Subject: Six-inch pusher FPV quadcopter

Hello,

We are a small workshop that builds, tunes and sells FPV drones, mostly directly to pilots and partly through two dealers. We need a six-inch pusher quadcopter, with its propellers under the arms, for pilots who want a clean picture and hard flying. We expect to sell 150 a year.

Ready to fly it should weigh 670 g, including a 260 g pack. On a full six-cell pack (22.2 V nominal) each rotor should push 20 N. With propellers and pack fitted it must go into a bag compartment of 400 x 360 x 120 mm. It takes off from the ground, so nothing that turns may come closer than 25 mm to the surface it stands on.

The camera must tilt from level to at least 30 degrees up. At 10 degrees, propellers and arms must stay out of a 16:9 picture 100 degrees wide.

It has to take what our customers already own: packs up to 78 x 38 x 41 mm with an XT60 plug, 6 x 3 inch propellers with a 5 mm bore, motors with four M3 holes on a 16 mm circle, speed controllers on 20 or 30.5 mm M3 patterns, flight controllers on the 20 mm pattern, digital video units with M2 holes on a 25.5 mm square, and 20 mm wide cameras. The video unit draws up to 9 W and gets hot, also in summer sun.

Crashes are normal. A pilot must be able to change one arm with hand tools and without soldering.

The parts that you make for us should cost no more than 150 euros per aircraft, with any tooling paid off in the first year.

Regards

# The design

**What the brief comes down to**

Four rotors at 20 N give 80 N. At 670 g that is 12 times the weight, so a 260 g pack pulls on its mounting with 0.26 × 9.81 × 12 = 31 N. Each arm carries 20 N at its end. Crashes load it harder, from any side, so parts must be cheap to change.

**Four discs round a pack**

The pack goes under the frame. On top it would need landing legs below the propellers; underneath, it is the foot that the aircraft stands on.

A square of rotors 167 mm apart would be the most compact, but the pack's rear corner would then lie 73 mm from a rotor's axis, inside the 76 mm blade radius. I spread the rotors to about 200 mm across and keep 167 mm fore and aft. The pack then clears the discs by about 13 mm, and neighbouring discs clear each other by 14 mm. The discs cover 353 x 319 mm.

The antenna leans back, 35 degrees above level. Upright, it would bring the height to about 127 mm, too much for the bag.

**Arms on edge, cranked up**

The propellers draw their air down past the arms. An arm 5 mm thick and 12 mm deep, laid flat, shades 12 mm of that air; on edge it shades 5 mm. It is also stiffer on edge: over the front arm's 85.5 mm, 20 N bends it by about 0.08 mm, against 0.47 mm laid flat. The longer rear arm is deeper near its root. Its weakest section, 10.4 mm deep between corner reliefs at the root, sees 20 × 104 / 90 mm³ = 23 MPa.

The price is weakness sideways. A 2 x 6 mm brace joins the front and rear motor mounts on each side. Pushed endwise it buckles at about 100 N (pinned ends), so it shares light knocks and does not save an arm in a hard crash.

The motor and its shaft hang 32 mm below the arm. A straight arm resting on the lower plate would leave the shafts only 17 mm above the ground. Cranking the arms up, to 18 mm above that plate's underside, leaves 33 mm.

**A root that stays tight**

Two 2 mm plates, 12 mm apart, hold the four arms. Each arm has a tenon and a heel that lock into both plates. The rear arm's 20 × 108.5 mm = 2.2 N·m becomes a pair of 155 N forces in the plates, whose mid-planes are 14 mm apart.

Two M3 screws beside each root clamp the plates on the arm's shoulders. At 0.3 N·m each gives about 0.3 / (0.2 × 0.003) = 500 N. Spacers or tight plastic blocks would take some of that force, so every print between the plates is 0.4 mm lower than the gap. Small pips or rails fill the difference and stop rattle.

**Holding a motor on a 5 mm edge**

The motor's holes form an 11.3 mm square, which a 5 mm edge cannot take. A 2 mm plate under the arm carries the motor, and its forked ends straddle the arm against twist. A steel bracket sits over the arm, and the four motor screws pull bracket, arm and plate together. The arm needs no hole.

The bracket's lugs start 0.05 mm above the plate. It therefore grips the arm first, and then the lugs spring down and seat, which limits how far a hard hand can bend them. That needs a hard, springy steel: 420, investment cast and hardened, with the two faces that set the gap ground in one holding.

**Twenty newtons from each rotor**

For 20 N through a 152 mm disc the ideal power is about 424 W. A 2207 motor of 1,860 rpm per volt gives 0.0051 N·m per ampere, so 0.21 N·m at its 40 A peak. At 35,000 rpm that is 750 W, and the propeller must turn 56% of it into ideal thrust power. This is plausible for a small blade but needs a thrust stand. The motor drives directly, on two 684 ball bearings. The motor by itself is rated for 25 A steadily, which is 0.13 N·m.

The controller has 45 A per channel. All four motors at peak draw 160 A, within the 180 A that a 1,500 mAh, 120 C pack and the panel XT60 can give in bursts. The plug carries only 60 A steadily, or 15 A a motor, so anything above that is for short bursts.

**Boards, wires and air**

The speed controller sits between the plates on rubber grommets. Round 3 mm spacers under it let the 15 mm front strap pass, 1.5 mm below its components. The flight controller sits on the top plate, joined by an eight-wire lead through a lined window.

Each motor's three leads run through a duct in a printed root block, then along the side of the arm under a tie. A printed holder at the tail carries the battery leads, the capacitor and the XT60 on the centre line. The pack's leads, 55 mm long and held at both ends, hang in a short loop clear of the rear propellers; a pack with longer leads needs them tied back.

The canopy carries video unit, camera and antenna. Air enters round the camera and leaves by gills and by a hatch over the video unit.

**Keeping propellers out of the picture**

At 10 degrees of tilt, the lower edge of a 100 degree, 16:9 picture points 24 degrees below level. The blades turn 46 mm below the lens, so that edge reaches their height 104 mm ahead. The foremost blade tip is 81 mm ahead, below the picture. A camera mounted between the plates would lose that height. Two cheeks guard the lens, and a bar under the camera stops it at 0 and 35 degrees.

**Materials and processes for 150 sets**

A mould at, say, 5,000 euros would add 33 euros to each aircraft in the first year. The plastic pieces are therefore filament printed: PETG for those between the plates, ASA for the canopy round the hot video unit.

Carbon laminate would be the lightest frame, by about 60 g. Our shop does not cut it, and bought-in cut parts would take a large share of the 150 euros. I choose 7075-T6 aluminium, routed from 2 and 5 mm sheet. It bends before it breaks, and one kind of set-up makes plates, arms and braces. Inside corners get reliefs for a 1.5 mm cutter. The guard under the pack is only scuffed, so it is phenolic laminate, routed from 5 mm sheet with a channel 3.5 mm deep for each strap. The channels run into the guard's windows, because a thin wall of laminate between them would chip.

**Putting it together and mending it**

Each motor is stood base up, and plate, arm, bracket and screws are stacked on it from above. The lower plate receives its screws, root blocks, nose wall, controller and plug holder. The arms drop into the blocks, which hold them upright while the leads are soldered and the top plate goes on. Braces, canopy, propellers and pack follow.

To change an arm, take off the pack, canopy, flight controller (with the taped receiver that is wired to it), brace and top plate, cut the tie and undo four motor screws. The motor stays on its leads.

**Check against the brief**

- Mass 670 g: missed. I estimate 715 g with the pack, before wires. The aluminium frame is the cause. A question to the buyer: carbon would bring it to about 655 g, which leaves 15 g for wires and small additions; is that worth bought-in frame parts that may break the 150 euros? The answer must come before any sheet is cut. The motor leads alone take about 10 g (1.5 m at 7 g/m), so all wires and additions must be weighed before carbon is promised to reach 670 g.
- 20 N per rotor: to be tested. The arms and plates carry it: 23 MPa in the arm and 155 / (1.6 × 3.4) = 28 MPa under its chamfered tenon, even tripled at the notches, stay below the alloy's fatigue strength of about 160 MPa.
- Bag: met, at 353 x 319 x 108 mm in 400 x 360 x 120 mm.
- Ground clearance 25 mm: met with the full-height pack, 33 mm at the shafts. Packs less than about 33 mm high would miss it by themselves, so a printed PETG spacer, 10 mm thick, must come with each aircraft and go between pack and guard. It has the guard's outline and windows, and the straps hold it by the same notches. With it, packs from 23 mm up make at least 33 mm, which leaves 33.5 − (41 − 33) = 25.5 mm. It weighs about 15 g, less than a pack that low saves. It isn't in the model yet and must be drawn before release.
- Tilt to 30 degrees: met, 0 to 35.
- Clear picture: met for propellers and arms. The arms' tips lie 15 mm ahead of the lens and 116 mm aside, 83 degrees off its axis, where the picture ends at 50. Whether a very wide lens sees the cheeks is to be tested.
- Customers' packs, propellers, motors, boards, video units and cameras: met, on the stated patterns, except speed controllers on 30.5 mm. With 4 mm grommet holes these are at least 34.5 mm wide, all wider than the 34 x 36 mm board drawn, so each is to be tested for room between the root blocks, which leave a centred board about 38 mm fore and aft.
- Video unit's heat: to be tested at 9 W in summer sun. It relies on flight air and must idle at low power on the ground.
- Arm change without soldering: met.
- 150 euros: not costed. Printing without moulds and routed aluminium serve it, but the four steel brackets need casting patterns, hardening and grinding. All made parts must be priced, tooling included, before any are ordered.

Weak spots: the bracket's legs may reach 770 MPa at the widest gap, against a yield of about 800, an estimate to be tested. That margin is too thin: the gap's tolerance must be narrowed, or the steel tempered for a higher yield. The straps run under the guard, and one that parts in flight can drop the pack. Either strap alone must be shown to hold the pack's 31 N, or another hold added. Under a flat guard they would touch the ground first and wear. The guard therefore has runners beside them, 3.5 mm high, more than a strap doubled by its folded-back tail, 3 mm. They cost about 4 g and 2 mm of height. Stones and stubble can still reach the straps. There is no fuse; the XT60 is the main switch.

design.py (build123d, millimetres) builds the pieces and their assembly, and ends with product, the parts list, where each made piece names the folder of its shop programs. Its other words: bodies: what moves as one, the first standing still; joins: how the copies of a body hold; joints: a tree, each at 0 in the pose drawn; holds_by: the pair that keeps a setting, or hand, or load; stops: copies that meet at the end of a range; cables: drawn only; order: each copy with the way it comes from, and how far; show: about six seconds of the product at work; in_place: wound, tied or threaded where it sits; yearly: how many are made in a year; spec: the ratings, loads, sizes and flows of such a product; drives: what moves each axis; tools: tool points with their payload; balances: it walks, flies, swims or balances; tolerances: datums, sizes and fits that matter, by piece. Part 1 of 2:

FILE: design.py
from functools import cache
from math import atan2, copysign, cos, degrees, pi, radians, sin, tan

from build123d import *

# The nose is toward -y. Heights count from the battery plate's underside. On an arm, x runs outward from its two root screws.

# ---- Frame sheet and its joints
SHEET = "aluminium 7075-T6"
PLATE_T = 2
ARM_T = 5  # set to the sheet as measured: every slot follows it
PLAY = 0.1  # of a slot on its tenon
# Only the arm lies in each root's clamp: the prints stand back by this much, so that the screws take up scatter and wear.
# Core nuts are tightened to 0.3 N m and motor screws to 0.6 N m, both with thread lock.
TAKE_UP = 0.4
RELIEF_R = 0.8  # corner reliefs for a 1.5 cutter
LEAD_IN = 0.4
M3, M2, M3_HOLE, M2_HOLE = 3, 2, 3.2, 2.2
SINK_D = 6.72  # ISO 10642 M3 head

# ---- Core
GAP = 12
TOP_Z = PLATE_T + GAP
DECK_Z = TOP_Z + PLATE_T
BAY_MID = PLATE_T + GAP / 2
NOSE_Y, BROW_Y, TAIL_Y = -35.3, -39.5, 33.3
NOSE_HALF, WAIST_HALF = 7.3, 17.7
# Right half of both plates, nose to tail: x, y, corner radius
CORE_HALF = [(NOSE_HALF, NOSE_Y, 3), (12, BROW_Y, 4), (23.3, BROW_Y, 4), (28.4, -28, 5), (24.3, -17.3, 6), (19.3, -12, 6),
             (WAIST_HALF, -7, 8), (WAIST_HALF, 5.8, 4), (27.8, 30.2, 2), (20.7, 38.7, 2.5), (10, 36.9, 4), (5, TAIL_Y, 3)]
WINDOW_W, WINDOW_FLAT, WINDOW_L, WINDOW_R, WINDOW_PITCH = 14.4, 5.6, 9.2, 1, 17
ESC_PATTERNS = (20, 30.5)  # standard stack patterns, M3
FC_PATTERN = 20  # standard stack pattern, M2
FC_Y, SPARE_FC_Y = 5, -10

# ---- Arms: root x, root y, sweep, root to motor
FRONT = (18, -30.2, -25, 90.5)
REAR = (17.4, 28.4, 40, 108.5)
ROOT_SCREW = 5.8  # to each side of the arm
TENON_X, TENON_L = -6.6, 3
HEEL_X, HEEL_END = 5, 8.7
ARM_UNDER = 18
CRANK_UNDER = [(20.4, 11.4, 8), (35.4, ARM_UNDER, 10)]
CRANK_OVER = [(13.4, 25, 2), (HEEL_X, 17)]
FRONT_KNEE, REAR_KNEE = (25.4, 30, 6), (32, 32.5, 2)
# Tips, from the motor axis: the hook that guards the bell, then back along the top edge
HOOK_X = 14.4
FRONT_TIP = [(HOOK_X, 13), (15, 13), (19, 19.4, 2), (16, 24.6, 8), (8, 30, 2)]
REAR_TIP = [(HOOK_X, 15.2), (15, 15.2), (18, 20.6, 2), (6.5, 30, 2)]
PAD_SEAT_L = 19.6
CROWN_SEAT_L, CROWN_SEAT_Z = 8, 27

# ---- Motor plate, bracket and brace
MOTOR_PCD = 16  # the standard "16 x 16" motor mount: four M3 on a 16 circle
MOTOR_HOLE = MOTOR_PCD / 2 * cos(radians(45))
PAD_L, PAD_END_W, PAD_BORE = 24, 7.2, 6.8
PAD_LOBE, PAD_WAIST = (5.8, 9.7, 3.2), (0, 6, 6)
PAD_TOP = ARM_UNDER + PLATE_T
LUG_GAP = 0.05  # before tightening: the bracket grips the arm first, then its lugs spring down and seat on the motor plate
BRACKET_Z = PAD_TOP + LUG_GAP
LUG_R, LUG_T = 3.1, 2
SADDLE_H, SADDLE_FOOT_R, SADDLE_TOP_R, SADDLE_EDGE_R = 10.5, 6.2, 3.9, 0.8
SADDLE_FOOT_L, SADDLE_TOP_L = 9.4, 6.6
VEE_W, VEE_H, VEE_FLARE = 3.6, 8.4, 0.9
HEAD_ROOM_R = 3.1  # as cast, round an ISO 7380 M3 head
SLOT_W, SLOT_H = ARM_T + 0.3, CROWN_SEAT_Z - BRACKET_Z  # the width is as cast; the motor plate's forks locate the motor
BRACE_Z = BRACKET_Z + SADDLE_H
BRACE_W, BRACE_EYE_D = 6, 8

# ---- Root block (x as on the arm, the wire duct toward +y) and nose wall
PRINT_H = GAP - TAKE_UP
PIP_D = 1.2  # pips span the take-up: they keep a print from rattling, and crush at a sixth of the clamp's force
BLOCK_PIPS, WALL_PIPS = [(3.8, -5), (3.8, 5), (-8.8, 0)], [(-8, -33), (8, -33)]
BLOCK_BORE, BLOCK_BORE_DEPTH = 5.2, 3
BLOCK_GUIDE = 3.2  # the middle of each bore pushes onto its screw
BOSS_R, DUCT_BOSS_R = 4.1, 3.8
BLOCK_BACK, BLOCK_NECK, NECK_R = -9.5, 3.8, 1.2
WING_ROOT, WING_TIP, WING_ANGLE, WING_EDGE = 7.8, 13.8, 25, 0.6
DUCT_END, DUCT_SHOULDER, DUCT_LIP, DUCT_HEEL = (9.2, 2.5), (8.4, 7.5), (2.4, 13.7), (-4.4, 8.4)
DUCT_W, DUCT_H, DUCT_OFF, DUCT_RUN = 2.2, 7, 4.9, 4.5
DUCT_EDGE, DUCT_BLEND_R, DUCT_BLEND_IN = 3.2, 4.2, 4
MOUTH_W, MOUTH_H, MOUTH_R, MOUTH_DEPTH, MOUTH_OFF = 5.4, 7.4, 1.5, 2.5, 4.7
PRINT_PLAY = 0.2
WALL_T, WALL_WING = 5.8, 13.2
VENT_W, VENT_H, VENT_PITCH = 2, 8, 4

# ---- 2207 outrunner, measured down from its mounting face
MOTOR_D, MOTOR_H, SHAFT_L = 27.9, 19, 13
BASE_T, BASE_HUB_D, BASE_LOBE_R, LEAD_EXIT, TUBE_D = 3.5, 14, 3, 12, 10.4
CORE_D, CORE_H, CORE_Z, YOKE_D, TEETH, TOOTH_W, SHOE_T = 22, 7, 7, 12.4, 12, 1.4, 0.8
COIL_IN, COIL_OUT, COIL_W, COIL_END = 6.6, 10, 3.2, 1.4
BELL_Z, BELL_WALL, BELL_LID, AIR_GAP, MAGNETS, MAGNET_W, SPOKES = 5.4, 1.1, 16.4, 0.2, 14, 4, 6
BEARING_BORE, BEARING_RACE, BEARING_D, BEARING_W, BEARING_Z = 4, 5.6, 9, 4, (1.5, 11.5)  # 684
SHAFT_D = 5  # M5 propeller shaft

# ---- 6 x 3 inch propeller: radius, chord, thickness, blade angle
HUB_D, HUB_H = 13, 6.5
PROP_NUT_H, PROP_NUT_FLANGE = 4.7, 11.8
# At the 35,000 rpm of full throttle a blade pulls on its root of 19 mm2 with 26 MPa.
BLADE = [(4.5, 9, 4, 20), (14, 12, 2.9, 28), (26, 15.5, 1.9, 24), (40, 15.5, 1.3, 17), (54, 13, 0.9, 13),
         (66, 9.5, 0.7, 10), (73, 6, 0.6, 9), (76.1, 3, 0.5, 9)]

# ---- Electronics
NUT_H, LOCKNUT_H, M2_NUT_H, M2_LOCKNUT_H = 2.4, 4, 1.6, 2.2
WASHER_D, WASHER_T, SQUEEZE = 5, 1, 0.2  # rubber washers and grommet flanges are drawn free, and squeezed by so much
PCB_T, GROMMET_H = 1.6, 4
GROMMET_ROOM = GROMMET_H - 2 * SQUEEZE  # between its two nuts
ESC_W, ESC_L, ESC_GROMMET = 34, 36, (3, 4, 6)  # grommet: bore, neck, flange
ESC_NUT_D, ESC_NUT_H = 4.5, 3  # round, so that the front strap passes between them, 1.5 under the MOSFETs
ESC_Z = PLATE_T + ESC_NUT_H + (GROMMET_ROOM - PCB_T) / 2
MOTOR_PAD_X, MOTOR_PAD_Y = 15.8, (2, 5.5, 9)
CAP_D, CAP_L, CAP_PITCH, CAP_LEG, CAP_Y, CAP_Z = 8, 20, 3.5, 0.6, 20, 7.7
XT60_W, XT60_H, XT60_L, XT60_PITCH, XT60_PIN, XT60_WALL, XT60_KEY = 15.7, 8.1, 16, 7.2, 3.5, 0.9, 2.5  # standard XT60
XT60_CUP, XT60_SHEATH, XT60_Y, XT60_Z = 3, 4, 64, 8.5  # its place is that of its mouth
FLANGE_W, FLANGE_H, FLANGE_T, FLANGE_PITCH = 34, 12, 2, 25
FC_W, FC_GROMMET = 27, (2, 3, 4.6)
FC_Z = DECK_Z + M2_NUT_H + (GROMMET_ROOM - PCB_T) / 2
SOCKET_W, SOCKET_L, SOCKET_H = 10, 4.25, 2.9  # JST SH, 8 pins
FET_W, FET_PITCH, FET_ROW_Y, DRIVER_PITCH = 3.3, 4.2, 10, (17, 6)
PROCESSOR_X, GYRO_X, USB_Z = -6, 2, 3.1
SOCKET_PITCH, CORE_WIRE_D, PAD_T = 1, 0.8, 0.4
POWER_D, POWER_X, POWER_Z = 4.5, 5.6, 10.5  # 12 AWG battery leads, on each side of the capacitor
LINER_T, LINER_LIP = 0.6, 1
RX_W, RX_H, RX_X, RX_Y = 10, 3, 4.4, -25
VIDEO_X, VIDEO_LOOP_Y = -2, -28
ESC_LOOP_Y, ESC_LOOP_Z, ESC_LOOP_R = 23, 19.6, 3.1
VTX_W, VTX_H, VTX_PATTERN, VTX_Y, VTX_Z = 33.5, 13, 25.5, 1, 10  # its height counts from the deck, and clears a USB-C plug by 1
STEEL_WASHER_T = 0.3  # ISO 7089 M2
VTX_THREAD, VTX_SOCKET_Z, COAX_X, COAX_Z, FEED_X, FEED_Z = 5, 5.5, -9, 8.5, 2, 2.5
CAMERA_W, CAMERA_L, LENS_D, LENS_L, CAMERA_THREAD = 20, 14, 15, 9, 4.5
# At 10 degrees of tilt, propellers and arms stay out of a 16:9 frame 110 degrees wide. The camera's height counts from the deck.
CAMERA_Y, CAMERA_Z, CAMERA_TILT, CAMERA_MOST = -48, 22.6, 10, 35
ANTENNA_Y, ANTENNA_Z, ANTENNA_RISE = 31, 15, 35
STALK_D, STALK_BORE, STALK_L, STALK_GRIP, BARB_D, BARB_L, RADOME_D, RADOME_L = 4, 3.8, 28, 10, 4.8, 2.5, 6.5, 20
LEAD_D, LEAD_PITCH, LEAD_Z = 1.8, 1.9, 24  # 20 AWG motor leads
TIE_X, TIE_W, TIE_T, TIE_HEAD_W, TIE_HEAD_H = 44, 2.5, 1, 4.5, 3.5

# ---- Canopy, from the deck: y, half width, height, fullness
CANOPY = [(-68, 13.8, 43, 6), (-58, 14.2, 43, 6), (-48, 14.6, 41, 6), (-38, 15.2, 38, 5.5), (-29, 17.2, 35, 5), (-20, 20.4, 32.4, 5),
          (-11, 21.8, 30.6, 5), (-2, 22, 29.4, 5), (7, 22, 29, 5), (16, 21.4, 28.5, 5), (25, 18.6, 25.8, 4), (34, 13.4, 19.6, 3), (43, 6, 9.4, 2.4)]
CANOPY_WALL, CHEEK_BACK, BAY_BACK, CHEEK_SEAT, ARCH_POINTS = 2, -36, -35.5, 13.2, 17
CHEEK_PLAY, CHEEK_PAD_R, CHIN_FRONT, CHIN_BACK, CHIN_UNDER = 0.4, 5, -59, -45, 5
# The cheeks' outline stands 1.5 or more beyond the lens at every tilt, ahead and above.
CANOPY_NOSE = [(BROW_Y + 1, 0), (-67.3, 12, 5), (-67.3, 39.8, 11), (-54, 39.8, 10), (BAY_BACK, 35.4)]
FOOT_R, FOOT_H, NUT_ROOM_R, SOCKET_ROOM_R, BOSS_WALL = 4, 9.4, 3.7, 4.6, 1.6
GILLS, GILL_PITCH, GILL_W, GILL_H, GILL_Z = 5, 6, 3.2, 11, 17.4
HATCH_W, HATCH_L, HATCH_R = 16, 34, 4
USB_W, USB_H = 13.5, 8  # for the largest USB-C overmould, 12.35 x 6.5
PRINTED_M3, PRINTED_M2, HEAD_SEAT_R, WEB_L, WEB_W = 3.4, 2.4, 2.7, 8, 3.6

# ---- Plug holder
HOLDER_FRONT, HOLDER_LOBE, HOLDER_HALF, RAIL_X = 26.5, 11, 9.6, 3.5
KEEL_Y, EAR_L = 41, 5
INSERT_D, INSERT_L = 4, 4  # M3 heat-set insert

# ---- Flight pack, 6S 1500 mAh, and what holds it
PACK_W, PACK_L, PACK_H, PACK_R, PACK_KG = 38, 78, 41, 2, 0.26
PACK_Y = 24  # brings the centre of mass to the middle of the four rotors
STRAP_W, STRAP_T, STRAP_Y = 15, 1.5, (0, 49)
BUCKLE_H, BUCKLE_T, STRAP_WAIST = 10, 3, 18.5
RUBBER = "rubber EPDM"
GUARD_SHEET = "phenolic laminate"
RUBBER_T, RUBBER_HALF, RUBBER_FRONT, RUBBER_WAIST = 1.5, 15, -13, 24
GUARD_T, GUARD_LIP, GUARD_WINDOW_W, GUARD_WINDOW_L, GUARD_PITCH = 1.5, 1.5, 26, 12, 18
RUNNER_H = 3.5  # more than a strap doubled by its folded-back tail
PACK_TOP, PACK_UNDER = -RUBBER_T, -RUBBER_T - PACK_H
LIFT = GUARD_T + RUNNER_H - PACK_UNDER  # the battery plate above the floor


# ---- Places
def arm_place(arm, hand):
    """The root of an arm; hand is 1 on the right and -1 on the left."""
    x, y, sweep, _ = arm
    return Location((hand * x, y, 0), sweep if hand > 0 else 180 - sweep)


def spot(place, x, y=0, z=0):
    return tuple((place * Pos(x, y, z)).position)


# Front right, front left, rear right, rear left: root, length, and the side that faces the waist
CORNERS = [(arm_place(arm, hand), arm[3], hand * way) for arm, way in ((FRONT, 1), (REAR, -1)) for hand in (1, -1)]
MOTORS = [root * Pos(length, 0, 0) for root, length, _ in CORNERS]
FRONT_ROOTS, REAR_ROOTS = CORNERS[:2], CORNERS[2:]
SHORT_SCREWS = [spot(root, 0, way * side * ROOT_SCREW)[:2] for roots, way in ((FRONT_ROOTS, -1), (REAR_ROOTS, 1)) for root, _, side in roots]
LONG_SCREWS = [spot(root, 0, way * side * ROOT_SCREW)[:2] for roots, way in ((FRONT_ROOTS, 1), (REAR_ROOTS, -1)) for root, _, side in roots]
BRACE_RUN = MOTORS[2].position - MOTORS[0].position
BRACE_L, BRACE_ANGLE = BRACE_RUN.length, degrees(atan2(BRACE_RUN.Y, BRACE_RUN.X))


def square(pitch, y=0):
    return [(i * pitch / 2, y + j * pitch / 2) for i in (1, -1) for j in (1, -1)]


MOTOR_HOLES = square(2 * MOTOR_HOLE)
SUNK_HOLES = SHORT_SCREWS + LONG_SCREWS + [p for pitch in ESC_PATTERNS for p in square(pitch)]
FC_HOLES = square(FC_PATTERN, FC_Y) + square(FC_PATTERN, SPARE_FC_Y)
FLANGE_HOLES = [(hand * FLANGE_PITCH / 2, 0) for hand in (1, -1)]
ON_FLOOR = (Align.CENTER, Align.CENTER, Align.MIN)
HANGING = (Align.CENTER, Align.CENTER, Align.MAX)
ANTENNA_AT = Pos(0, ANTENNA_Y, ANTENNA_Z) * Rot(ANTENNA_RISE - 90, 0, 0)


# ---- Sketches
def outline(points):
    """A polygon through (x, y) or (x, y, corner radius)."""
    corners = [p[:2] for p in points]
    if sum(a[0] * b[1] - a[1] * b[0] for a, b in zip(corners, corners[1:] + corners[:1])) < 0:
        corners.reverse()
    with BuildSketch(mode=Mode.PRIVATE) as shape:
        Polygon(*corners, align=None)
        for x, y, radius in (p for p in points if len(p) == 3):
            fillet(shape.vertices().sort_by_distance((x, y, 0))[0], radius)
    return shape.sketch


def both_sides(half):
    return half + [(-x, *rest) for x, *rest in reversed(half) if x]


def window_sketch():
    return outline(both_sides([(WINDOW_FLAT / 2, -WINDOW_L / 2, WINDOW_R), (WINDOW_W / 2, 0, WINDOW_R), (WINDOW_FLAT / 2, WINDOW_L / 2, WINDOW_R)]))


def core_sketch(windows):
    """The outline that both centre plates share, with a mortise and an open notch for each arm."""
    slot_w, slot_l = ARM_T + PLAY, TENON_L + PLAY
    notch_x = HEEL_X - PLAY / 2
    window, blank = window_sketch(), outline(both_sides(CORE_HALF))
    with BuildSketch(mode=Mode.PRIVATE) as shape:
        add(blank)
        with Locations([(0, y) for y in windows]):
            add(window, mode=Mode.SUBTRACT)
        for root, _, side in CORNERS:
            with Locations(root * Pos(notch_x, 0)):
                Rectangle(2 * HEEL_END, slot_w, align=(Align.MIN, Align.CENTER), mode=Mode.SUBTRACT)
                with Locations((RELIEF_R, slot_w / 2), (RELIEF_R, -slot_w / 2)):
                    Circle(RELIEF_R, mode=Mode.SUBTRACT)
            with Locations(root * Pos(TENON_X, 0)):
                Rectangle(slot_l, slot_w, mode=Mode.SUBTRACT)
                reliefs = [(RELIEF_R - slot_l / 2, slot_w / 2), (slot_l / 2, slot_w / 2 - RELIEF_R)]
                with Locations([(k * x, k * side * y) for x, y in reliefs for k in (1, -1)]):
                    Circle(RELIEF_R, mode=Mode.SUBTRACT)
    return shape.sketch


def arm_sketch(length, knee, tip):
    """An arm's side: tenons and heel at the root, the crank, the seats for motor plate and bracket, the hook."""
    back, shoulder = TENON_X - TENON_L / 2, TENON_X + TENON_L / 2
    blank = outline([(back, 0), (HEEL_END, 0), *CRANK_UNDER, (length + HOOK_X, ARM_UNDER, RELIEF_R),
                     *[(length + x, *rest) for x, *rest in tip], knee, *CRANK_OVER, (HEEL_X, DECK_Z), (back, DECK_Z)])
    seats = [((shoulder + HEEL_X) / 2, HEEL_X - shoulder, PLATE_T, Align.MAX),  # battery plate
             ((shoulder + HEEL_X) / 2, HEEL_X - shoulder, TOP_Z, Align.MIN),  # top plate
             (length, PAD_SEAT_L, PAD_TOP, Align.MAX),
             (length, CROWN_SEAT_L, CROWN_SEAT_Z, Align.MIN)]  # bracket
    with BuildSketch(mode=Mode.PRIVATE) as shape:
        add(blank)
        for x, width, floor, way in seats:
            with Locations((x, floor)):
                Rectangle(width, 2 * PLATE_T, align=(Align.CENTER, way), mode=Mode.SUBTRACT)
                with GridLocations(width - 2 * RELIEF_R, 0, 2, 1):
                    Circle(RELIEF_R, mode=Mode.SUBTRACT)
        entries = [(x, z) for x in (back, shoulder) for z in (0, DECK_Z)] + [(HEEL_X, 0)] + [(length + way * PAD_SEAT_L / 2, ARM_UNDER) for way in (1, -1)]
        chamfer([shape.vertices().sort_by_distance((x, z, 0))[0] for x, z in entries], LEAD_IN)
    return shape.sketch


def canopy_section(y, half, height, fullness, skirt):
    """An arch across the canopy, carried down by skirt below the deck."""
    turns = [radians(t) for t in range(0, 90, 2)]
    flank = [(half, -skirt)] + [(half * cos(t) ** (2 / fullness), height * sin(t) ** (2 / fullness)) for t in turns]
    arch = Wire.make_polygon(both_sides(flank + [(0, height)]), close=False)
    steps = range(ARCH_POINTS)
    points = [arch @ (k / steps[-1]) for k in steps]
    with BuildSketch(Plane.XZ.offset(-y), mode=Mode.PRIVATE) as shape:
        with BuildLine():
            add(Edge.make_spline(points, parameters=list(steps)))
            Line(points[-1], points[0])
        make_face()
    return shape.sketch


# ---- Routed sheet
def make_battery_plate():
    blank = core_sketch((-WINDOW_PITCH, 0, WINDOW_PITCH))
    with BuildPart() as plate:
        extrude(blank, PLATE_T, dir=(0, 0, 1))
        with Locations([Pos(x, y) * Rot(180, 0, 0) for x, y in SUNK_HOLES]):
            CounterSinkHole(M3_HOLE / 2, SINK_D / 2, counter_sink_angle=90)
    return plate.part


def make_top_plate():
    blank = core_sketch((0,))
    with BuildPart() as plate:
        extrude(blank, PLATE_T, dir=(0, 0, 1))
        with Locations(SHORT_SCREWS + LONG_SCREWS):
            Hole(M3_HOLE / 2)
        with Locations(FC_HOLES):
            Hole(M2_HOLE / 2)
    return plate.part


def make_front_arm():
    blank = arm_sketch(FRONT[3], FRONT_KNEE, FRONT_TIP)
    with BuildPart() as arm:
        extrude(blank, ARM_T, dir=(0, 0, 1))
    return arm.part


def make_rear_arm():
    blank = arm_sketch(REAR[3], REAR_KNEE, REAR_TIP)
    with BuildPart() as arm:
        extrude(blank, ARM_T, dir=(0, 0, 1))
    return arm.part


def make_side_brace():
    with BuildPart() as brace:
        with BuildSketch() as shape:
            Rectangle(BRACE_L, BRACE_W)
            with GridLocations(BRACE_L, 0, 2, 1):
                Circle(BRACE_EYE_D / 2)
            fillet([v for v in shape.vertices() if abs(abs(v.Y) - BRACE_W / 2) < 0.01], BRACE_W / 2)
        extrude(amount=PLATE_T)
        with GridLocations(BRACE_L, 0, 2, 1):
            Hole(M3_HOLE / 2)
    return brace.part


def make_motor_plate():
    quarter = [(PAD_L / 2, PAD_END_W / 2), PAD_LOBE]
    half = [(x, -y, *r) for x, y, *r in [PAD_WAIST, *reversed(quarter)]] + quarter + [PAD_WAIST]
    blank = outline(both_sides(half))
    fork_w, fork_x = ARM_T + PLAY, (PAD_SEAT_L - PLAY) / 2
    with BuildPart() as plate:
        extrude(blank, PLATE_T, dir=(0, 0, 1))
        with BuildSketch():  # a fork at each end straddles the arm
            with PolarLocations(fork_x, 2):
                Rectangle(PAD_L / 2, fork_w, align=(Align.MIN, Align.CENTER))
                with GridLocations(0, fork_w - 2 * RELIEF_R, 1, 2):
                    Circle(RELIEF_R)
        extrude(amount=PLATE_T, mode=Mode.SUBTRACT)
        Hole(PAD_BORE / 2)
        with Locations(MOTOR_HOLES):
            Hole(M3_HOLE / 2)
    return plate.part


def make_battery_guard():
    """A skid under the pack, kept in place by a notch for each strap. Its runners keep the straps off the ground."""
    with BuildPart() as guard:
        with BuildSketch():
            RectangleRounded(PACK_W + 2 * GUARD_LIP, PACK_L, PACK_R)
            with Locations([(hand * (PACK_W / 2 + GUARD_LIP), y - PACK_Y) for hand in (1, -1) for y in STRAP_Y]):
                RectangleRounded(2 * GUARD_LIP, STRAP_W + 2 * GUARD_LIP, GUARD_LIP - PLAY, mode=Mode.SUBTRACT)
            with GridLocations(0, GUARD_PITCH, 1, 4):
                RectangleRounded(GUARD_WINDOW_W, GUARD_WINDOW_L, 2, mode=Mode.SUBTRACT)
        extrude(amount=RUNNER_H + GUARD_T)
        with Locations([(0, y - PACK_Y) for y in STRAP_Y]):  # a channel for each strap, between the runners
            Box(2 * PACK_W, STRAP_W + 4 * GUARD_LIP, RUNNER_H, align=ON_FLOOR, mode=Mode.SUBTRACT)  # runs into the windows: no thin wall is left
    return guard.part


def make_battery_pad():
    """Self-adhesive rubber under the battery plate and the plug holder's keel. It leaves the core screws and the windows free."""
    tail = STRAP_Y[1] + STRAP_W / 2
    blank = outline(both_sides([(RUBBER_HALF, RUBBER_FRONT, 3), (RUBBER_HALF, RUBBER_WAIST - 6, 3), (HOLDER_HALF, RUBBER_WAIST, 3), (HOLDER_HALF, tail, 3)]))
    window = window_sketch()
    with BuildPart() as pad:
        with BuildSketch():
            add(blank)
            with Locations((0, 0), (0, WINDOW_PITCH)):
                add(window, mode=Mode.SUBTRACT)
        extrude(amount=RUBBER_T)
    return pad.part


def bracket_body():
    """Saddle and lugs before the arm's slot, the vee and the holes."""
    flanks = Plane.XZ * outline(both_sides([(SADDLE_FOOT_L / 2, 0), (SADDLE_TOP_L / 2, SADDLE_H)]))
    with BuildPart() as body:
        Cone(SADDLE_FOOT_R, SADDLE_TOP_R, SADDLE_H, align=ON_FLOOR)
        fillet(body.edges().sort_by(Axis.Z)[-1], SADDLE_EDGE_R)
        extrude(flanks, SADDLE_FOOT_R + 1, both=True, mode=Mode.INTERSECT)
        with Locations([(x, y, LUG_T) for x, y in MOTOR_HOLES]):
            Cylinder(HEAD_ROOM_R, SADDLE_H, align=ON_FLOOR, mode=Mode.SUBTRACT)
        with BuildSketch():  # each lug runs into its leg at full width
            for angle in (45, -45):
                SlotCenterToCenter(MOTOR_PCD, 2 * LUG_R, rotation=angle)
            Rectangle(2 * MOTOR_HOLE, 2 * MOTOR_HOLE)
        extrude(amount=LUG_T)
    return body.part


def bracket_undrilled():
    body = bracket_body()
    # The vee between the legs opens out from the arm's face toward the outside
    vees = [[Plane.XZ.offset(hand * y) * outline([(-VEE_W / 2 - flare / 3, 0), (VEE_W / 2 + flare / 3, 0), (0, VEE_H + 3 * flare, 0.4 + flare / 3)])
             for y, flare in ((ARM_T / 2, 0), (SADDLE_FOOT_R + 1, VEE_FLARE))] for hand in (1, -1)]
    cheek = SLOT_W / 2
    slot = Plane.YZ * outline(both_sides([(cheek + LEAD_IN, 0), (cheek, LEAD_IN), (cheek, SLOT_H)]))
    with BuildPart() as saddle:
        add(body)
        extrude(slot, PAD_L, both=True, mode=Mode.SUBTRACT)
        for vee in vees:
            loft(vee, mode=Mode.SUBTRACT)
    return saddle.part


def make_motor_bracket():
    saddle = bracket_undrilled()
    with BuildPart() as bracket:
        add(saddle)
        with Locations(MOTOR_HOLES):
            Cylinder(M3_HOLE / 2, LUG_T, align=ON_FLOOR, mode=Mode.SUBTRACT)
        with Locations((0, 0, SLOT_H)):  # M3 for the brace
            Cylinder(M3 / 2, SADDLE_H, align=ON_FLOOR, mode=Mode.SUBTRACT)
    return bracket.part


# ---- Prints
DUCT_WAY = (Vector(DUCT_SHOULDER) - Vector(DUCT_LIP)).normalized()
DUCT_OUT = Vector(-DUCT_WAY.Y, DUCT_WAY.X)
DUCT_MID = Vector(0, ROOT_SCREW) + DUCT_OUT * DUCT_OFF


@cache
def block_plan():
    lean = radians(WING_ANGLE)
    flank = Vector(BOSS_R * sin(lean), -ROOT_SCREW - BOSS_R * cos(lean))
    along = Vector(cos(lean), sin(lean))
    tip = flank + along * ((WING_TIP + 1 - flank.X) / along.X)
    blank = outline([(BLOCK_BACK, -BLOCK_NECK, 0.8), (0, -BLOCK_NECK), (flank.X, flank.Y), (tip.X, tip.Y), (tip.X, 0), (DUCT_END[0], 0), DUCT_END,
                     (*DUCT_SHOULDER, 1), (*DUCT_LIP, 0.5), (*DUCT_HEEL, 2), (DUCT_HEEL[0], BLOCK_NECK, 2.5), (BLOCK_BACK, BLOCK_NECK, 0.8)])
    with BuildSketch(mode=Mode.PRIVATE) as plan:
        add(blank)
        with Locations((0, -ROOT_SCREW)):
            Circle(BOSS_R)
        fillet(plan.vertices().sort_by_distance((-BOSS_R, -BLOCK_NECK, 0))[0], NECK_R)
    return plan.sketch


def block_rooms(roots):
    """The outlines of a pair of root blocks on z = 0, with play, for a print that keys round them."""
    footprint = Face(block_plan().face().outer_wire().offset_2d(PRINT_PLAY))
    return [root * Rot(90 - 90 * side, 0, 0) * footprint for root, _, side in roots]


def make_root_block():
    """The same above and below its middle but for its pips, so that it serves left and right."""
    plan, half = block_plan(), PRINT_H / 2
    point = Plane.XZ * outline([(WING_ROOT, -half), (WING_TIP, 0), (WING_ROOT, half), (2 * WING_TIP, half), (2 * WING_TIP, -half)])
    face = (Vector(DUCT_HEEL) - Vector(DUCT_LIP)).normalized()
    mouth = Plane(Vector(DUCT_LIP) + face * MOUTH_OFF, x_dir=face, z_dir=(face.Y, -face.X, 0))
    floor, funnel = half - BLOCK_BORE_DEPTH, (BLOCK_BORE - BLOCK_GUIDE) / 2
    steps = [(0, half), (BLOCK_BORE / 2, half), (BLOCK_BORE / 2, floor), (BLOCK_GUIDE / 2, floor - funnel)]
    bore = Plane.XZ * outline(steps + [(r, -z) for r, z in reversed(steps)])
    with BuildPart() as screw_way:
        revolve(bore, Axis.Z)
    with BuildPart() as block:
        extrude(plan, half, both=True)
        extrude(point, 2 * ROOT_SCREW, dir=(0, -1, 0), mode=Mode.SUBTRACT)
        slopes = [e for e in block.edges().filter_by(GeomType.LINE) if e.center().Y < -BLOCK_NECK and 1 < abs(e.center().Z) < half - 1]
        chamfer(slopes, WING_EDGE)
        # Blends over and under the duct, widest at its mouth
        with BuildSketch(Plane(Vector(DUCT_LIP), x_dir=DUCT_OUT, z_dir=DUCT_WAY)):
            with GridLocations(0, PRINT_H, 1, 2):
                RegularPolygon(DUCT_EDGE, 4)
            with Locations([(-DUCT_BLEND_IN, way * (half - DUCT_BLEND_IN)) for way in (1, -1)]):
                Circle(DUCT_BLEND_R, mode=Mode.SUBTRACT)
        extrude(amount=GAP, dir=DUCT_WAY + DUCT_OUT / 8, both=True, mode=Mode.SUBTRACT)
        # The motor leads' mouth, with its flared edge, and their duct
        with BuildSketch(mouth.offset(-LEAD_IN)):
            RectangleRounded(MOUTH_W, MOUTH_H, MOUTH_R)
        extrude(amount=LEAD_IN - MOUTH_DEPTH, mode=Mode.SUBTRACT)
        for out in (0, 2 * LEAD_IN):
            with BuildSketch(mouth.offset(out - LEAD_IN)):
                RectangleRounded(MOUTH_W + 2 * out, MOUTH_H + 2 * out, MOUTH_R + out)
        loft(mode=Mode.SUBTRACT)
        with Locations((0, ROOT_SCREW)):
            Cylinder(DUCT_BOSS_R, PRINT_H)
        with BuildSketch(Plane(DUCT_MID, x_dir=DUCT_OUT, z_dir=DUCT_WAY)):
            RectangleRounded(DUCT_W, DUCT_H, 0.8)
        extrude(amount=GAP, both=True, mode=Mode.SUBTRACT)
        with BuildSketch(Plane(DUCT_MID + DUCT_WAY * DUCT_RUN, x_dir=DUCT_OUT, z_dir=DUCT_WAY)):  # outlet beside the arm
            Rectangle(4 * DUCT_W, DUCT_H)
        extrude(amount=DUCT_RUN + 1, mode=Mode.SUBTRACT)
        with Locations((TENON_X - TENON_L / 2 - PRINT_PLAY / 2, 0)):
            Box(3 * WING_TIP, ARM_T + PRINT_PLAY, GAP, align=(Align.MIN, Align.CENTER, Align.CENTER), mode=Mode.SUBTRACT)
        with GridLocations(0, 2 * ROOT_SCREW, 1, 2):
            add(screw_way.part, mode=Mode.SUBTRACT)
        with Locations([(x, y, half) for x, y in BLOCK_PIPS]):
            Cylinder(PIP_D / 2, TAKE_UP, align=ON_FLOOR)
    return block.part


def make_nose_wall():
    """Its ends are hollowed to key round the two front root blocks."""
    back = NOSE_Y + WALL_T
    plan = outline(both_sides([(NOSE_HALF, NOSE_Y, 2), (WALL_WING - 0.6, BROW_Y), (WALL_WING, BROW_Y), (WALL_WING, back - 2.5), (NOSE_HALF + 1, back)]))
    rooms = block_rooms(FRONT_ROOTS)
    with BuildPart() as wall:
        extrude(plan, PRINT_H, dir=(0, 0, 1))
        extrude(rooms, PRINT_H, dir=(0, 0, 1), mode=Mode.SUBTRACT)
        with BuildSketch(Plane.XZ):
            with Locations((0, GAP / 2)), GridLocations(VENT_PITCH, 0, 4, 1):
                Rectangle(VENT_W, VENT_H)
        extrude(amount=-BROW_Y, mode=Mode.SUBTRACT)
        with Locations([(x, y, PRINT_H) for x, y in WALL_PIPS]):
            Cylinder(PIP_D / 2, TAKE_UP, align=ON_FLOOR)
    return wall.part


def make_plug_holder():
    """Keys round the two rear root blocks, between the plates. It cradles the capacitor, keeps the battery leads off the plates' edges,
    and holds the XT60 on the centre line, clear of the propellers. The rear strap draws the pack up against its keel."""
    end, under, boss_y = XT60_Y - FLANGE_T, TOP_Z - PRINT_H, LONG_SCREWS[2][1]
    ear = FLANGE_PITCH / 2 + INSERT_D
    plan = outline(both_sides([(HOLDER_LOBE, HOLDER_FRONT), (HOLDER_LOBE, boss_y), (HOLDER_HALF, boss_y), (HOLDER_HALF, end - EAR_L, 0.5),
                               (ear, end - EAR_L, 1), (ear, end, 1)]))
    rooms = block_rooms(REAR_ROOTS)
    lead_way, cap_way = POWER_D + PRINT_PLAY, CAP_D + PRINT_PLAY
    flank = sin(radians(45)) / 2
    vee = outline(both_sides([(flank * cap_way, CAP_Z - flank * cap_way), (POWER_X + flank * lead_way, POWER_Z - flank * lead_way), (POWER_X, POWER_Z)]))
    with BuildPart() as holder:
        extrude(Plane.XY.offset(under) * plan, PRINT_H, dir=(0, 0, 1))
        extrude(rooms, TOP_Z, dir=(0, 0, 1), mode=Mode.SUBTRACT)
        with Locations((0, KEEL_Y, 0)):
            Box(2 * HOLDER_HALF, end - EAR_L - KEEL_Y, under, align=(Align.CENTER, Align.MIN, Align.MIN))
        with BuildSketch(Plane.XZ):  # the tunnel for leads and capacitor, with flanks that print without support
            add(vee)
            with Locations((0, POWER_Z)):
                SlotCenterToCenter(2 * POWER_X, lead_way)
            with Locations((0, CAP_Z)):
                Circle(cap_way / 2)
        extrude(amount=-KEEL_Y, mode=Mode.SUBTRACT)
        with BuildSketch(Plane.XZ.offset(-KEEL_Y)):  # the plug's pocket
            with Locations((0, XT60_Z)):
                Rectangle(XT60_W + 2 * PRINT_PLAY, XT60_H + 2 * PRINT_PLAY)
        extrude(amount=KEEL_Y - end, mode=Mode.SUBTRACT)
        with BuildSketch(Plane.XZ.offset(-end)):
            with Locations((0, XT60_Z)), Locations(FLANGE_HOLES):
                Circle(INSERT_D / 2)
        extrude(amount=EAR_L, mode=Mode.SUBTRACT)
        chamfer([e for mouth in holder.faces().sort_by(Axis.Y)[-1].inner_wires() for e in mouth.edges()], LEAD_IN)
        with Locations([(hand * RAIL_X, HOLDER_FRONT, under) for hand in (1, -1)]):  # rails span the take-up midway between the roots, where the plates spring
            Box(PIP_D, TAIL_Y - HOLDER_FRONT, TAKE_UP, align=(Align.CENTER, Align.MIN, Align.MAX))
    return holder.part


def make_canopy():
    """A shell over flight controller and video unit, with two cheeks that carry and guard the camera."""
    skin = [canopy_section(*row, 1) for row in CANOPY]
    room = [canopy_section(y - (y > TAIL_Y) * CANOPY_WALL, half - CANOPY_WALL, height - CANOPY_WALL, full, 2) for y, half, height, full in CANOPY]
    nose_y = CANOPY[0][0] - 1
    crest_y, crest_z = CANOPY_NOSE[-1]
    nose = Plane.YZ * outline([(nose_y, -2), (CANOPY_NOSE[0][0], -2), *CANOPY_NOSE, (crest_y, crest_z + 10), (nose_y, crest_z + 10)])
    # The chin bar's flat top stops the camera when level, and its slope at full tilt. Cooling air comes in under it.
    sill, ridge = CAMERA_Z - CAMERA_W / 2, CAMERA_Y - CAMERA_W / 2 * tan(radians(CAMERA_MOST / 2))
    chin = Plane.YZ * outline([(CHIN_FRONT, CHIN_UNDER), (CHIN_BACK, CHIN_UNDER), (CHIN_BACK, sill - (CHIN_BACK - ridge) * tan(radians(CAMERA_MOST))),
                               (ridge, sill), (CHIN_FRONT, sill)])
    vtx_top = VTX_Z + VTX_H
    with BuildPart() as hollow:
        loft(room)
        with Locations((0, CHEEK_BACK, 0)):
            Box(3 * CAMERA_W, 2 * CAMERA_W, 5 * CAMERA_W, align=(Align.CENTER, Align.MAX, Align.CENTER), mode=Mode.SUBTRACT)
        with Locations(LONG_SCREWS):
            Cylinder(SOCKET_ROOM_R + BOSS_WALL, 6 * VTX_H, mode=Mode.SUBTRACT)
        with Locations(SHORT_SCREWS):
            Cylinder(NUT_ROOM_R + BOSS_WALL, 2 * (LOCKNUT_H + CANOPY_WALL), mode=Mode.SUBTRACT)
        with Locations([(x, y, vtx_top) for x, y in square(VTX_PATTERN, VTX_Y)]):
            Cylinder(HEAD_SEAT_R + BOSS_WALL, VTX_H, align=ON_FLOOR, mode=Mode.SUBTRACT)
        with Locations([(hand * (VTX_PATTERN + WEB_L) / 2, VTX_Y - VTX_PATTERN / 2, vtx_top) for hand in (1, -1)]):  # webs brace the tall front bosses
            Box(WEB_L, WEB_W, VTX_H, align=ON_FLOOR, mode=Mode.SUBTRACT)
    with BuildPart() as canopy:
        loft(skin)
        add(hollow.part, mode=Mode.SUBTRACT)
        split(bisect_by=Plane.XY)
        # Camera bay: open ahead and above, for tilt and filters
        with Locations((0, BAY_BACK, 0)):
            Box(CAMERA_W + 2 * CHEEK_PLAY, 2 * CAMERA_W, 5 * CAMERA_W, align=(Align.CENTER, Align.MAX, Align.CENTER), mode=Mode.SUBTRACT)
        extrude(chin, CAMERA_W / 2 + 1, both=True)
        extrude(nose, CAMERA_W, both=True, mode=Mode.SUBTRACT)
        # The cheeks touch the camera only by a pad round each screw, where they can spring
        with Locations([Pos(hand * CAMERA_W / 2, CAMERA_Y, CAMERA_Z) * Rot(0, hand * 90, 0) for hand in (1, -1)]):
            Cone(CHEEK_PAD_R, CHEEK_PAD_R + 2 * CHEEK_PLAY, CHEEK_PLAY, align=ON_FLOOR)
        with Locations([Pos(hand * CHEEK_SEAT, CAMERA_Y, CAMERA_Z) * Rot(0, hand * 90, 0) for hand in (1, -1)]):
            Cylinder(WASHER_D / 2 + PRINT_PLAY, 3 * CANOPY_WALL, align=ON_FLOOR, mode=Mode.SUBTRACT)
            Cylinder(PRINTED_M2 / 2, 4 * CANOPY_WALL, mode=Mode.SUBTRACT)
        # Feet on the long screws, with room for the nuts and their socket
        with Locations([(x, y, NUT_H) for x, y in LONG_SCREWS]):
            Cylinder(FOOT_R, FOOT_H - NUT_H, align=ON_FLOOR)
            Cylinder(PRINTED_M3 / 2, FOOT_H, align=ON_FLOOR, mode=Mode.SUBTRACT)
            Cone(PRINTED_M3 / 2 + LEAD_IN, PRINTED_M3 / 2, LEAD_IN, align=ON_FLOOR, mode=Mode.SUBTRACT)
            Cylinder(NUT_ROOM_R, NUT_H, align=HANGING, mode=Mode.SUBTRACT)
        with Locations([(x, y, FOOT_H) for x, y in LONG_SCREWS]):
            Cylinder(SOCKET_ROOM_R, 2 * VTX_H, align=ON_FLOOR, mode=Mode.SUBTRACT)
        with Locations(SHORT_SCREWS):
            Cylinder(NUT_ROOM_R, LOCKNUT_H + 0.5, align=ON_FLOOR, mode=Mode.SUBTRACT)
        # The video transmitter hangs from the roof, on washers
        with Locations([(x, y, vtx_top + CANOPY_WALL) for x, y in square(VTX_PATTERN, VTX_Y)]):
            Cylinder(HEAD_SEAT_R, VTX_H, align=ON_FLOOR, mode=Mode.SUBTRACT)
            Cylinder(PRINTED_M2 / 2, 3 * CANOPY_WALL, mode=Mode.SUBTRACT)
        with Locations(ANTENNA_AT):
            Cylinder(STALK_BORE / 2 + BOSS_WALL, STALK_GRIP, align=ON_FLOOR)
            Cylinder(STALK_BORE / 2, 2 * STALK_GRIP, mode=Mode.SUBTRACT)
            with Locations((0, 0, STALK_GRIP)):
                Cone(STALK_BORE / 2, STALK_BORE / 2 + 2 * LEAD_IN, 3 * LEAD_IN, align=HANGING, mode=Mode.SUBTRACT)
        # Air comes in round the camera and leaves by the gills, and by a hatch that lays the transmitter's grooved lid bare
        with BuildSketch(Plane.YZ):
            with Locations((VTX_Y, GILL_Z)), GridLocations(GILL_PITCH, 0, GILLS, 1):
                SlotOverall(GILL_H, GILL_W, rotation=60)
        extrude(amount=VTX_W, both=True, mode=Mode.SUBTRACT)
        with BuildSketch(Plane.XY.offset(vtx_top)):
            with Locations((0, VTX_Y)):
                RectangleRounded(HATCH_W, HATCH_L, HATCH_R)
        extrude(amount=VTX_H, mode=Mode.SUBTRACT)
        # The USB plug's window, on the right
        with BuildSketch(Plane.YZ.offset(FC_W / 2)):
            with Locations((FC_Y, FC_Z - DECK_Z + USB_Z)):
                RectangleRounded(USB_W, USB_H, 2)
        extrude(amount=FC_W, mode=Mode.SUBTRACT)
    return canopy.part


# ---- Bought: the motor's parts hang from its mounting face, leads toward -x
def make_motor_base():
    with BuildPart() as base:
        with BuildSketch():
            Circle(BASE_HUB_D / 2)
            for angle in (45, -45):
                SlotCenterToCenter(MOTOR_PCD, 2 * BASE_LOBE_R, rotation=angle)
            Rectangle(LEAD_EXIT, 3 * LEAD_PITCH + 0.6, align=(Align.MAX, Align.CENTER))
        extrude(amount=-BASE_T)
        Cylinder(TUBE_D / 2, BEARING_Z[1] + BEARING_W, align=HANGING)
        Hole(BEARING_D / 2 - 0.8)
        Cylinder(BEARING_D / 2, BEARING_Z[0] + BEARING_W, align=HANGING, mode=Mode.SUBTRACT)
        with Locations((0, 0, -BEARING_Z[1])):
            Cylinder(BEARING_D / 2, BEARING_W, align=HANGING, mode=Mode.SUBTRACT)
        with Locations(MOTOR_HOLES):
            Hole(M3 / 2)
    return base.part


def make_motor_stator():
    with BuildPart() as stator:
        with BuildSketch(Plane.XY.offset(-CORE_Z)):
            Circle(CORE_D / 2)
            Circle(CORE_D / 2 - SHOE_T, mode=Mode.SUBTRACT)
            with PolarLocations(CORE_D / 2, TEETH, start_angle=180 / TEETH):
                Rectangle(4 * SHOE_T, TOOTH_W, mode=Mode.SUBTRACT)
            with PolarLocations(0, TEETH):
                Rectangle(CORE_D / 2 - SHOE_T / 2, TOOTH_W, align=(Align.MIN, Align.CENTER))
            Circle(YOKE_D / 2)
            Circle(TUBE_D / 2, mode=Mode.SUBTRACT)
        extrude(amount=-CORE_H)
    return stator.part


def make_motor_winding():
    with BuildPart() as coil:
        with BuildSketch(Plane.YZ.offset(COIL_IN)):
            with Locations((0, -CORE_Z - CORE_H / 2)):
                RectangleRounded(COIL_W, CORE_H + 2 * COIL_END, 1.2)
                Rectangle(TOOTH_W, CORE_H, mode=Mode.SUBTRACT)
        extrude(amount=COIL_OUT - COIL_IN)
    with BuildPart() as winding:
        with PolarLocations(0, TEETH):
            add(coil.part)
        with BuildSketch(Plane.XY.offset(-CORE_Z + 0.2)):  # the links from coil to coil
            Circle(COIL_IN + 0.6)
            Circle(COIL_IN - 0.6, mode=Mode.SUBTRACT)
        extrude(amount=0.8)
    return winding.part


def make_motor_bearing():
    with BuildPart() as bearing:
        Cylinder(BEARING_D / 2, BEARING_W, align=HANGING)
        Hole(BEARING_BORE / 2)
        with BuildSketch(Plane.XY, Plane.XY.offset(0.2 - BEARING_W)):  # shields
            Circle(BEARING_D / 2 - 0.6)
            Circle(BEARING_RACE / 2, mode=Mode.SUBTRACT)
        extrude(amount=-0.2, mode=Mode.SUBTRACT)
    return bearing.part


def make_motor_bell():
    """Bell, magnets and shaft, with the head that keeps the shaft in its bearings."""
    outer, inner, shaft = MOTOR_D / 2, MOTOR_D / 2 - BELL_WALL, BEARING_BORE / 2 - 0.01
    collar_z, tip_z = BEARING_Z[1] + BEARING_W, MOTOR_H + SHAFT_L
    profile = Plane.XZ * outline([(r, -z) for r, z in [
        (0, 0), (BEARING_RACE / 2, 0), (BEARING_RACE / 2, BEARING_Z[0]), (shaft, BEARING_Z[0]), (shaft, collar_z), (BEARING_RACE / 2, collar_z),
        (BEARING_RACE / 2, BELL_LID), (inner - 1, BELL_LID), (inner, BELL_LID - 1), (inner, BELL_Z), (outer, BELL_Z), (outer, BELL_LID),
        (outer - 1.6, MOTOR_H - 1.2), (HUB_D / 2, MOTOR_H - 0.6), (HUB_D / 2, MOTOR_H), (SHAFT_D / 2, MOTOR_H), (SHAFT_D / 2, tip_z - 0.4),
        (SHAFT_D / 2 - 0.4, tip_z), (0, tip_z)]])
    window = outline([(HUB_D / 2 + 0.4, -2.2, 0.8), (inner - 1.8, -4.6, 1), (inner - 1, 0, 6), (inner - 1.8, 4.6, 1), (HUB_D / 2 + 0.4, 2.2, 0.8)])
    with BuildPart() as bell:
        revolve(profile, Axis.Z)
        with BuildSketch(Plane.XY.offset(-collar_z)):
            with PolarLocations(0, SPOKES):
                add(window)
        extrude(amount=-BEARING_W, mode=Mode.SUBTRACT)
        with BuildSketch(Plane.XY.offset(-CORE_Z)):
            with PolarLocations(CORE_D / 2 + AIR_GAP, MAGNETS):
                Rectangle(inner - CORE_D / 2, MAGNET_W, align=(Align.MIN, Align.CENTER))
        extrude(amount=-CORE_H)
    return bell.part


@cache
def make_propeller_ccw():
    """Turns anticlockwise seen from above, and lifts."""
    sections = []
    for radius, chord, thick, angle in BLADE:
        with BuildSketch(Plane.YZ.offset(radius)) as foil:
            with BuildLine():
                Spline((-0.55 * chord, 0), (0.1 * chord, 0.7 * thick), (0.45 * chord, 0), (0.1 * chord, -0.3 * thick), (-0.55 * chord, -0.2), tangents=[(1, 0.15), (-1, 0)])
                Line((-0.55 * chord, -0.2), (-0.55 * chord, 0))
            make_face()
        sections.append(Pos(0, 0, -HUB_H / 2 - 0.3) * Rot(angle, 0, 0) * foil.sketch)
    with BuildPart() as blade:
        loft(sections)
    with BuildPart() as propeller:
        Cylinder(HUB_D / 2, HUB_H, align=HANGING)
        with PolarLocations(0, 2):
            add(blade.part)
        Hole((SHAFT_D + PLAY) / 2)
    return propeller.part


def make_propeller_cw():
    ccw = make_propeller_ccw()
    with BuildPart() as propeller:
        add(mirror(ccw, Plane.XZ, mode=Mode.PRIVATE))
    return propeller.part


# ---- Bought: electronics
def make_speed_controller():
    with BuildPart() as esc:
        with BuildSketch():
            RectangleRounded(ESC_W, ESC_L, 2)
        extrude(amount=PCB_T)
        with Locations(square(ESC_PATTERNS[0])):
            Hole(ESC_GROMMET[1] / 2)
        with GridLocations(FET_PITCH, FET_PITCH, 6, 3):  # 24 MOSFETs under the board
            Box(FET_W, FET_W, 1, align=HANGING)
        with GridLocations(FET_PITCH, 2 * FET_ROW_Y, 3, 2):
            Box(FET_W, FET_W, 1, align=HANGING)
        with Locations((0, 0, PCB_T)):
            with GridLocations(*DRIVER_PITCH, 2, 2):  # a controller for each motor
                Box(4, 4, 0.9, align=ON_FLOOR)
            with Locations([(i * MOTOR_PAD_X, j * y) for i in (1, -1) for j in (1, -1) for y in MOTOR_PAD_Y]):
                Box(2.4, 2.6, PAD_T, align=ON_FLOOR)
            with Locations([(i * POWER_X, ESC_L / 2 - 2) for i in (1, -1)]):
                Box(POWER_D, 4, PAD_T, align=ON_FLOOR)
            Box(SOCKET_W, SOCKET_H, SOCKET_L, align=ON_FLOOR)  # upright, under the top plate's window: its plug is reached with the core shut
    return esc.part

def make_flight_controller():
    with BuildPart() as fc:
        with BuildSketch():
            RectangleRounded(FC_W, FC_W, 2)
        extrude(amount=PCB_T)
        with Locations(square(FC_PATTERN)):
            Hole(FC_GROMMET[1] / 2)
        with Locations((0, 0, PCB_T)):
            with Locations((0, (FC_W - SOCKET_L) / 2)):  # socket of the speed controller's lead
                Box(SOCKET_W, SOCKET_L, SOCKET_H, align=ON_FLOOR)
            with Locations((PROCESSOR_X, 0)):  # processor
                Box(9, 9, 1.4, align=ON_FLOOR)
            with Locations((GYRO_X, 0)):  # gyro and accelerometer
                Box(3, 2.5, 0.9, align=ON_FLOOR)
            with Locations((VIDEO_X, (SOCKET_L - FC_W) / 2)):  # video socket
                Box(SOCKET_W - 2, SOCKET_L, SOCKET_H, align=ON_FLOOR)
            with Locations((RX_X, 1 - FC_W / 2)), GridLocations(SOCKET_PITCH, 0, 4, 1):  # receiver pads
                Box(CORE_WIRE_D, 2, PAD_T, align=ON_FLOOR)
        with BuildSketch(Plane.YZ.offset(FC_W / 2 + 1)):  # USB-C
            with Locations((0, USB_Z)):
                SlotOverall(8.9, 3.2)
        extrude(amount=-7)
        with BuildSketch(Plane.YZ.offset(FC_W / 2 + 1)):
            with Locations((0, USB_Z)):
                SlotOverall(8.3, 2.6)
        extrude(amount=-6, mode=Mode.SUBTRACT)
    return fc.part


def grommet(bore, neck, flange):
    with BuildPart() as bush:
        Cylinder(flange / 2, GROMMET_H)
        Cylinder(flange, PCB_T, mode=Mode.SUBTRACT)
        Cylinder(neck / 2, PCB_T)
        Cylinder(bore / 2 + 0.05, GROMMET_H, mode=Mode.SUBTRACT)
    return bush.part


def make_esc_grommet():
    return grommet(*ESC_GROMMET)


def make_fc_grommet():
    return grommet(*FC_GROMMET)


def make_window_liner():
    """Keeps the lead that passes the top plate's window off the plate's edge."""
    window = window_sketch()
    with BuildPart() as liner:
        with BuildSketch(Plane.XY.offset(-LINER_T)):
            add(window)
            offset(amount=LINER_LIP)
        extrude(amount=PLATE_T + 2 * LINER_T)
        with BuildSketch():
            Circle(WINDOW_W)
            add(window, mode=Mode.SUBTRACT)
        extrude(amount=PLATE_T, mode=Mode.SUBTRACT)
        with BuildSketch():
            add(window)
            offset(amount=-LINER_T)
        extrude(amount=2 * PLATE_T, both=True, mode=Mode.SUBTRACT)
    return liner.part


def make_capacitor():
    """Lies along y, its two legs bent up and out onto the battery pads."""
    edge, pad_z = ESC_L / 2 - CAP_Y, ESC_Z + PCB_T + PAD_T + CAP_LEG / 2 - CAP_Z
    bends = [(CAP_PITCH / 2, 0, 0), (POWER_X - 1.9, edge + 0.5, pad_z), (POWER_X - 1.9, edge - 3, pad_z)]
    with BuildPart() as cap:
        with BuildSketch(Plane.XZ):
            Circle(CAP_D / 2)
        extrude(amount=-CAP_L)
        fillet(cap.edges().filter_by(GeomType.CIRCLE), 0.6)
        for hand in (1, -1):
            with BuildSketch(*[Plane((hand * x, y, z), x_dir=(1, 0, 0), z_dir=(0, -1, 0)) for x, y, z in bends]):
                Rectangle(CAP_LEG, CAP_LEG)
            loft(ruled=True)
    return cap.part


def xt60_section(wall=0):
    """Across y, keyed by two bevelled corners."""
    w, h, key = XT60_W / 2 - wall, XT60_H / 2 - wall, XT60_KEY - wall / 2
    return Plane.XZ * outline([(-w, -h), (w - key, -h), (w, key - h), (w, h - key), (w - key, h), (-w, h)])


def make_battery_plug():
    """XT60 panel plug, male: its mouth and flange at y = 0, its solder cups toward -y."""
    shell, mouth = xt60_section(), xt60_section(XT60_WALL)
    flange = Plane.XZ * outline(both_sides([(XT60_W / 2, -FLANGE_H / 2, 3), (FLANGE_W / 2, -FLANGE_H / 4, 2), (FLANGE_W / 2, FLANGE_H / 4, 2), (XT60_W / 2, FLANGE_H / 2, 3)]))
    with BuildPart() as plug:
        extrude(shell, XT60_L, dir=(0, -1, 0))
        extrude(flange, FLANGE_T, dir=(0, -1, 0))
        extrude(mouth, XT60_L / 2, dir=(0, -1, 0), mode=Mode.SUBTRACT)
        with BuildSketch(Plane.XZ.offset(1)):  # pins and cups
            with GridLocations(XT60_PITCH, 0, 2, 1):
                Circle(XT60_PIN / 2)
        extrude(amount=XT60_L + XT60_CUP - 1)
        with BuildSketch(Plane.XZ):
            with Locations(FLANGE_HOLES):
                Circle(M3_HOLE / 2)
        extrude(amount=FLANGE_T, mode=Mode.SUBTRACT)
    return plug.part


def make_pack_plug():
    """XT60, female, on the pack's leads: its nose goes toward -y into the battery plug."""
    shell, nose = xt60_section(), xt60_section(XT60_WALL + PLAY)
    with BuildPart() as plug:
        extrude(shell, XT60_L / 2 + XT60_SHEATH, dir=(0, 1, 0))
        extrude(nose, XT60_L / 2 - PLAY, dir=(0, -1, 0))
        with BuildSketch(Plane.XZ):
            with GridLocations(XT60_PITCH, 0, 2, 1):
                Circle(XT60_PIN / 2)
        extrude(amount=XT60_L / 2, mode=Mode.SUBTRACT)
    return plug.part


def make_flight_pack():
    with BuildPart() as pack:
        Box(PACK_W, PACK_L, PACK_H, align=HANGING)
        fillet(pack.edges(), PACK_R)
    return pack.part


def strap(half_top, top):
    """Hook-and-loop, drawn tight round pack and guard and over a bearer of that half width and height. Its buckle lies under the propellers."""
    side, under = PACK_W / 2, PACK_UNDER - GUARD_T
    inside = outline(both_sides([(side, under), (side, PACK_TOP), (half_top, top)]))
    with BuildPart() as band:
        with BuildSketch(Plane.XZ):
            add(inside)
            offset(amount=STRAP_T)
            add(inside, mode=Mode.SUBTRACT)
        extrude(amount=STRAP_W / 2, both=True)
        with Locations((side + STRAP_T + BUCKLE_T / 2, 0, PACK_TOP - PACK_H / 2)):
            Box(BUCKLE_T, STRAP_W + BUCKLE_T, BUCKLE_H)
    return band.part


def make_front_strap():
    return strap(STRAP_WAIST, PLATE_T)


def make_rear_strap():
    return strap(HOLDER_HALF, TOP_Z)


def make_receiver():
    with BuildPart() as rx:
        Box(RX_W, RX_W, RX_H, align=ON_FLOOR)  # board in heat-shrink sleeve
        fillet(rx.edges().filter_by(Axis.Y), 0.8)
        with Locations((0, -RX_W / 4, RX_H)):  # ceramic antenna
            Box(3, 3, 4, align=ON_FLOOR)
    return rx.part


def make_video_transmitter():
    with BuildPart() as vtx:
        with BuildSketch():
            RectangleRounded(VTX_W, VTX_W, 3)
        extrude(amount=VTX_H)
        chamfer(vtx.edges().group_by(Axis.Z)[-1], 1)
        with Locations((0, 0, VTX_H)):
            with GridLocations(3, 0, 6, 1):  # cooling grooves
                Box(1.5, VTX_W, 1, align=HANGING, mode=Mode.SUBTRACT)
            with Locations(square(VTX_PATTERN)):
                Cylinder(M2 / 2, VTX_THREAD, align=HANGING, mode=Mode.SUBTRACT)
        with BuildSketch(Plane.XZ.offset(VTX_W / 2)):  # sockets for supply and camera
            with Locations((VIDEO_X, VTX_SOCKET_Z)):
                Rectangle(SOCKET_W - 2, SOCKET_H)
            with Locations((COAX_X, COAX_Z)):
                Circle(1.3)
        extrude(amount=0.3)
        with BuildSketch(Plane.XZ.offset(-VTX_W / 2)):  # antenna sockets
            with Locations((0, FEED_Z)), GridLocations(2 * FEED_X, 0, 2, 1):
                Circle(1.1)
        extrude(amount=-0.3)
    return vtx.part


def make_camera():
    """Looks toward -y; turns about x on two M2 screws."""
    with BuildPart() as camera:
        Box(CAMERA_W, CAMERA_L, CAMERA_W)
        fillet(camera.edges().filter_by(Axis.Y), 2.5)
        with BuildSketch(Plane.XZ.offset(CAMERA_L / 2)):
            Circle(LENS_D / 2)
        extrude(amount=LENS_L)
        chamfer(camera.edges().sort_by(Axis.Y)[0], 0.6)
        with BuildSketch(Plane.XZ.offset(CAMERA_L / 2 + LENS_L)):
            Circle(LENS_D / 2 - 2)
        extrude(amount=-0.8, mode=Mode.SUBTRACT)
        with Locations([Pos(hand * CAMERA_W / 2, 0, 0) * Rot(0, hand * 90, 0) for hand in (1, -1)]):
            Cylinder(M2 / 2, CAMERA_THREAD, align=HANGING, mode=Mode.SUBTRACT)
    return camera.part


def make_antenna():
    """A whip in a soft sleeve. The canopy's socket squeezes it between a barb and a collar."""
    with BuildPart() as antenna:
        Cylinder(STALK_D / 2, STALK_L, align=ON_FLOOR)
        Cone(STALK_BORE / 2 - LEAD_IN, BARB_D / 2, BARB_L, align=HANGING)
        with Locations((0, 0, STALK_GRIP)):
            Cone(RADOME_D / 2 - 0.5, STALK_D / 2, 4, align=ON_FLOOR)
        with Locations((0, 0, STALK_L)):
            Cylinder(RADOME_D / 2, RADOME_L, align=ON_FLOOR)
        fillet(antenna.edges().sort_by(Axis.Z)[-1], 2)
    return antenna.part


def tie(inside, head):
    """A cable tie drawn tight round an outline in the yz plane, its tail cut off at the head."""
    with BuildPart() as band:
        with BuildSketch(Plane.YZ):
            add(inside)
            offset(amount=TIE_T)
            add(inside, mode=Mode.SUBTRACT)
        extrude(amount=TIE_W / 2, both=True)
        with Locations(head):
            Box(TIE_HEAD_W, TIE_HEAD_W, TIE_HEAD_H, align=ON_FLOOR)
    return band.part


def arm_tie(top, head_on_leads):
    """Round an arm and, on its +y face, the three leads."""
    face, leads = ARM_T / 2, ARM_T / 2 + LEAD_D + 0.2
    span = LEAD_PITCH + LEAD_D / 2
    inside = outline([(-face, ARM_UNDER), (face, ARM_UNDER), (leads, LEAD_Z - span), (leads, LEAD_Z + span), (face, top), (-face, top)])
    return tie(inside, Pos(0, leads, LEAD_Z) * Rot(-90, 0, 0) if head_on_leads else Pos(0, -face, LEAD_Z) * Rot(90, 0, 0))


def make_front_tie():
    return arm_tie(FRONT_KNEE[1], True)


def make_rear_tie():
    (x0, z0, _), (x1, z1, _) = REAR_KNEE, REAR_TIP[-1]
    return arm_tie(z0 + (z1 - z0) * (TIE_X - TIE_HEAD_W / 2 - x0) / (REAR[3] + x1 - x0), False)


# ---- Bought: fasteners
def screw(head, d, length, key, socket_depth):
    """head: its outline (radius, z) from the shank round to the top face."""
    profile = Plane.XZ * outline([(0, -length), (0.39 * d, -length), (d / 2, 0.12 * d - length), *head, (0, head[-1][1])])
    with BuildPart() as bolt:
        revolve(profile, Axis.Z)
        with BuildSketch(Plane.XY.offset(head[-1][1])):
            RegularPolygon(key / 2, 6, major_radius=False)
        extrude(amount=-socket_depth, mode=Mode.SUBTRACT)
    return bolt.part
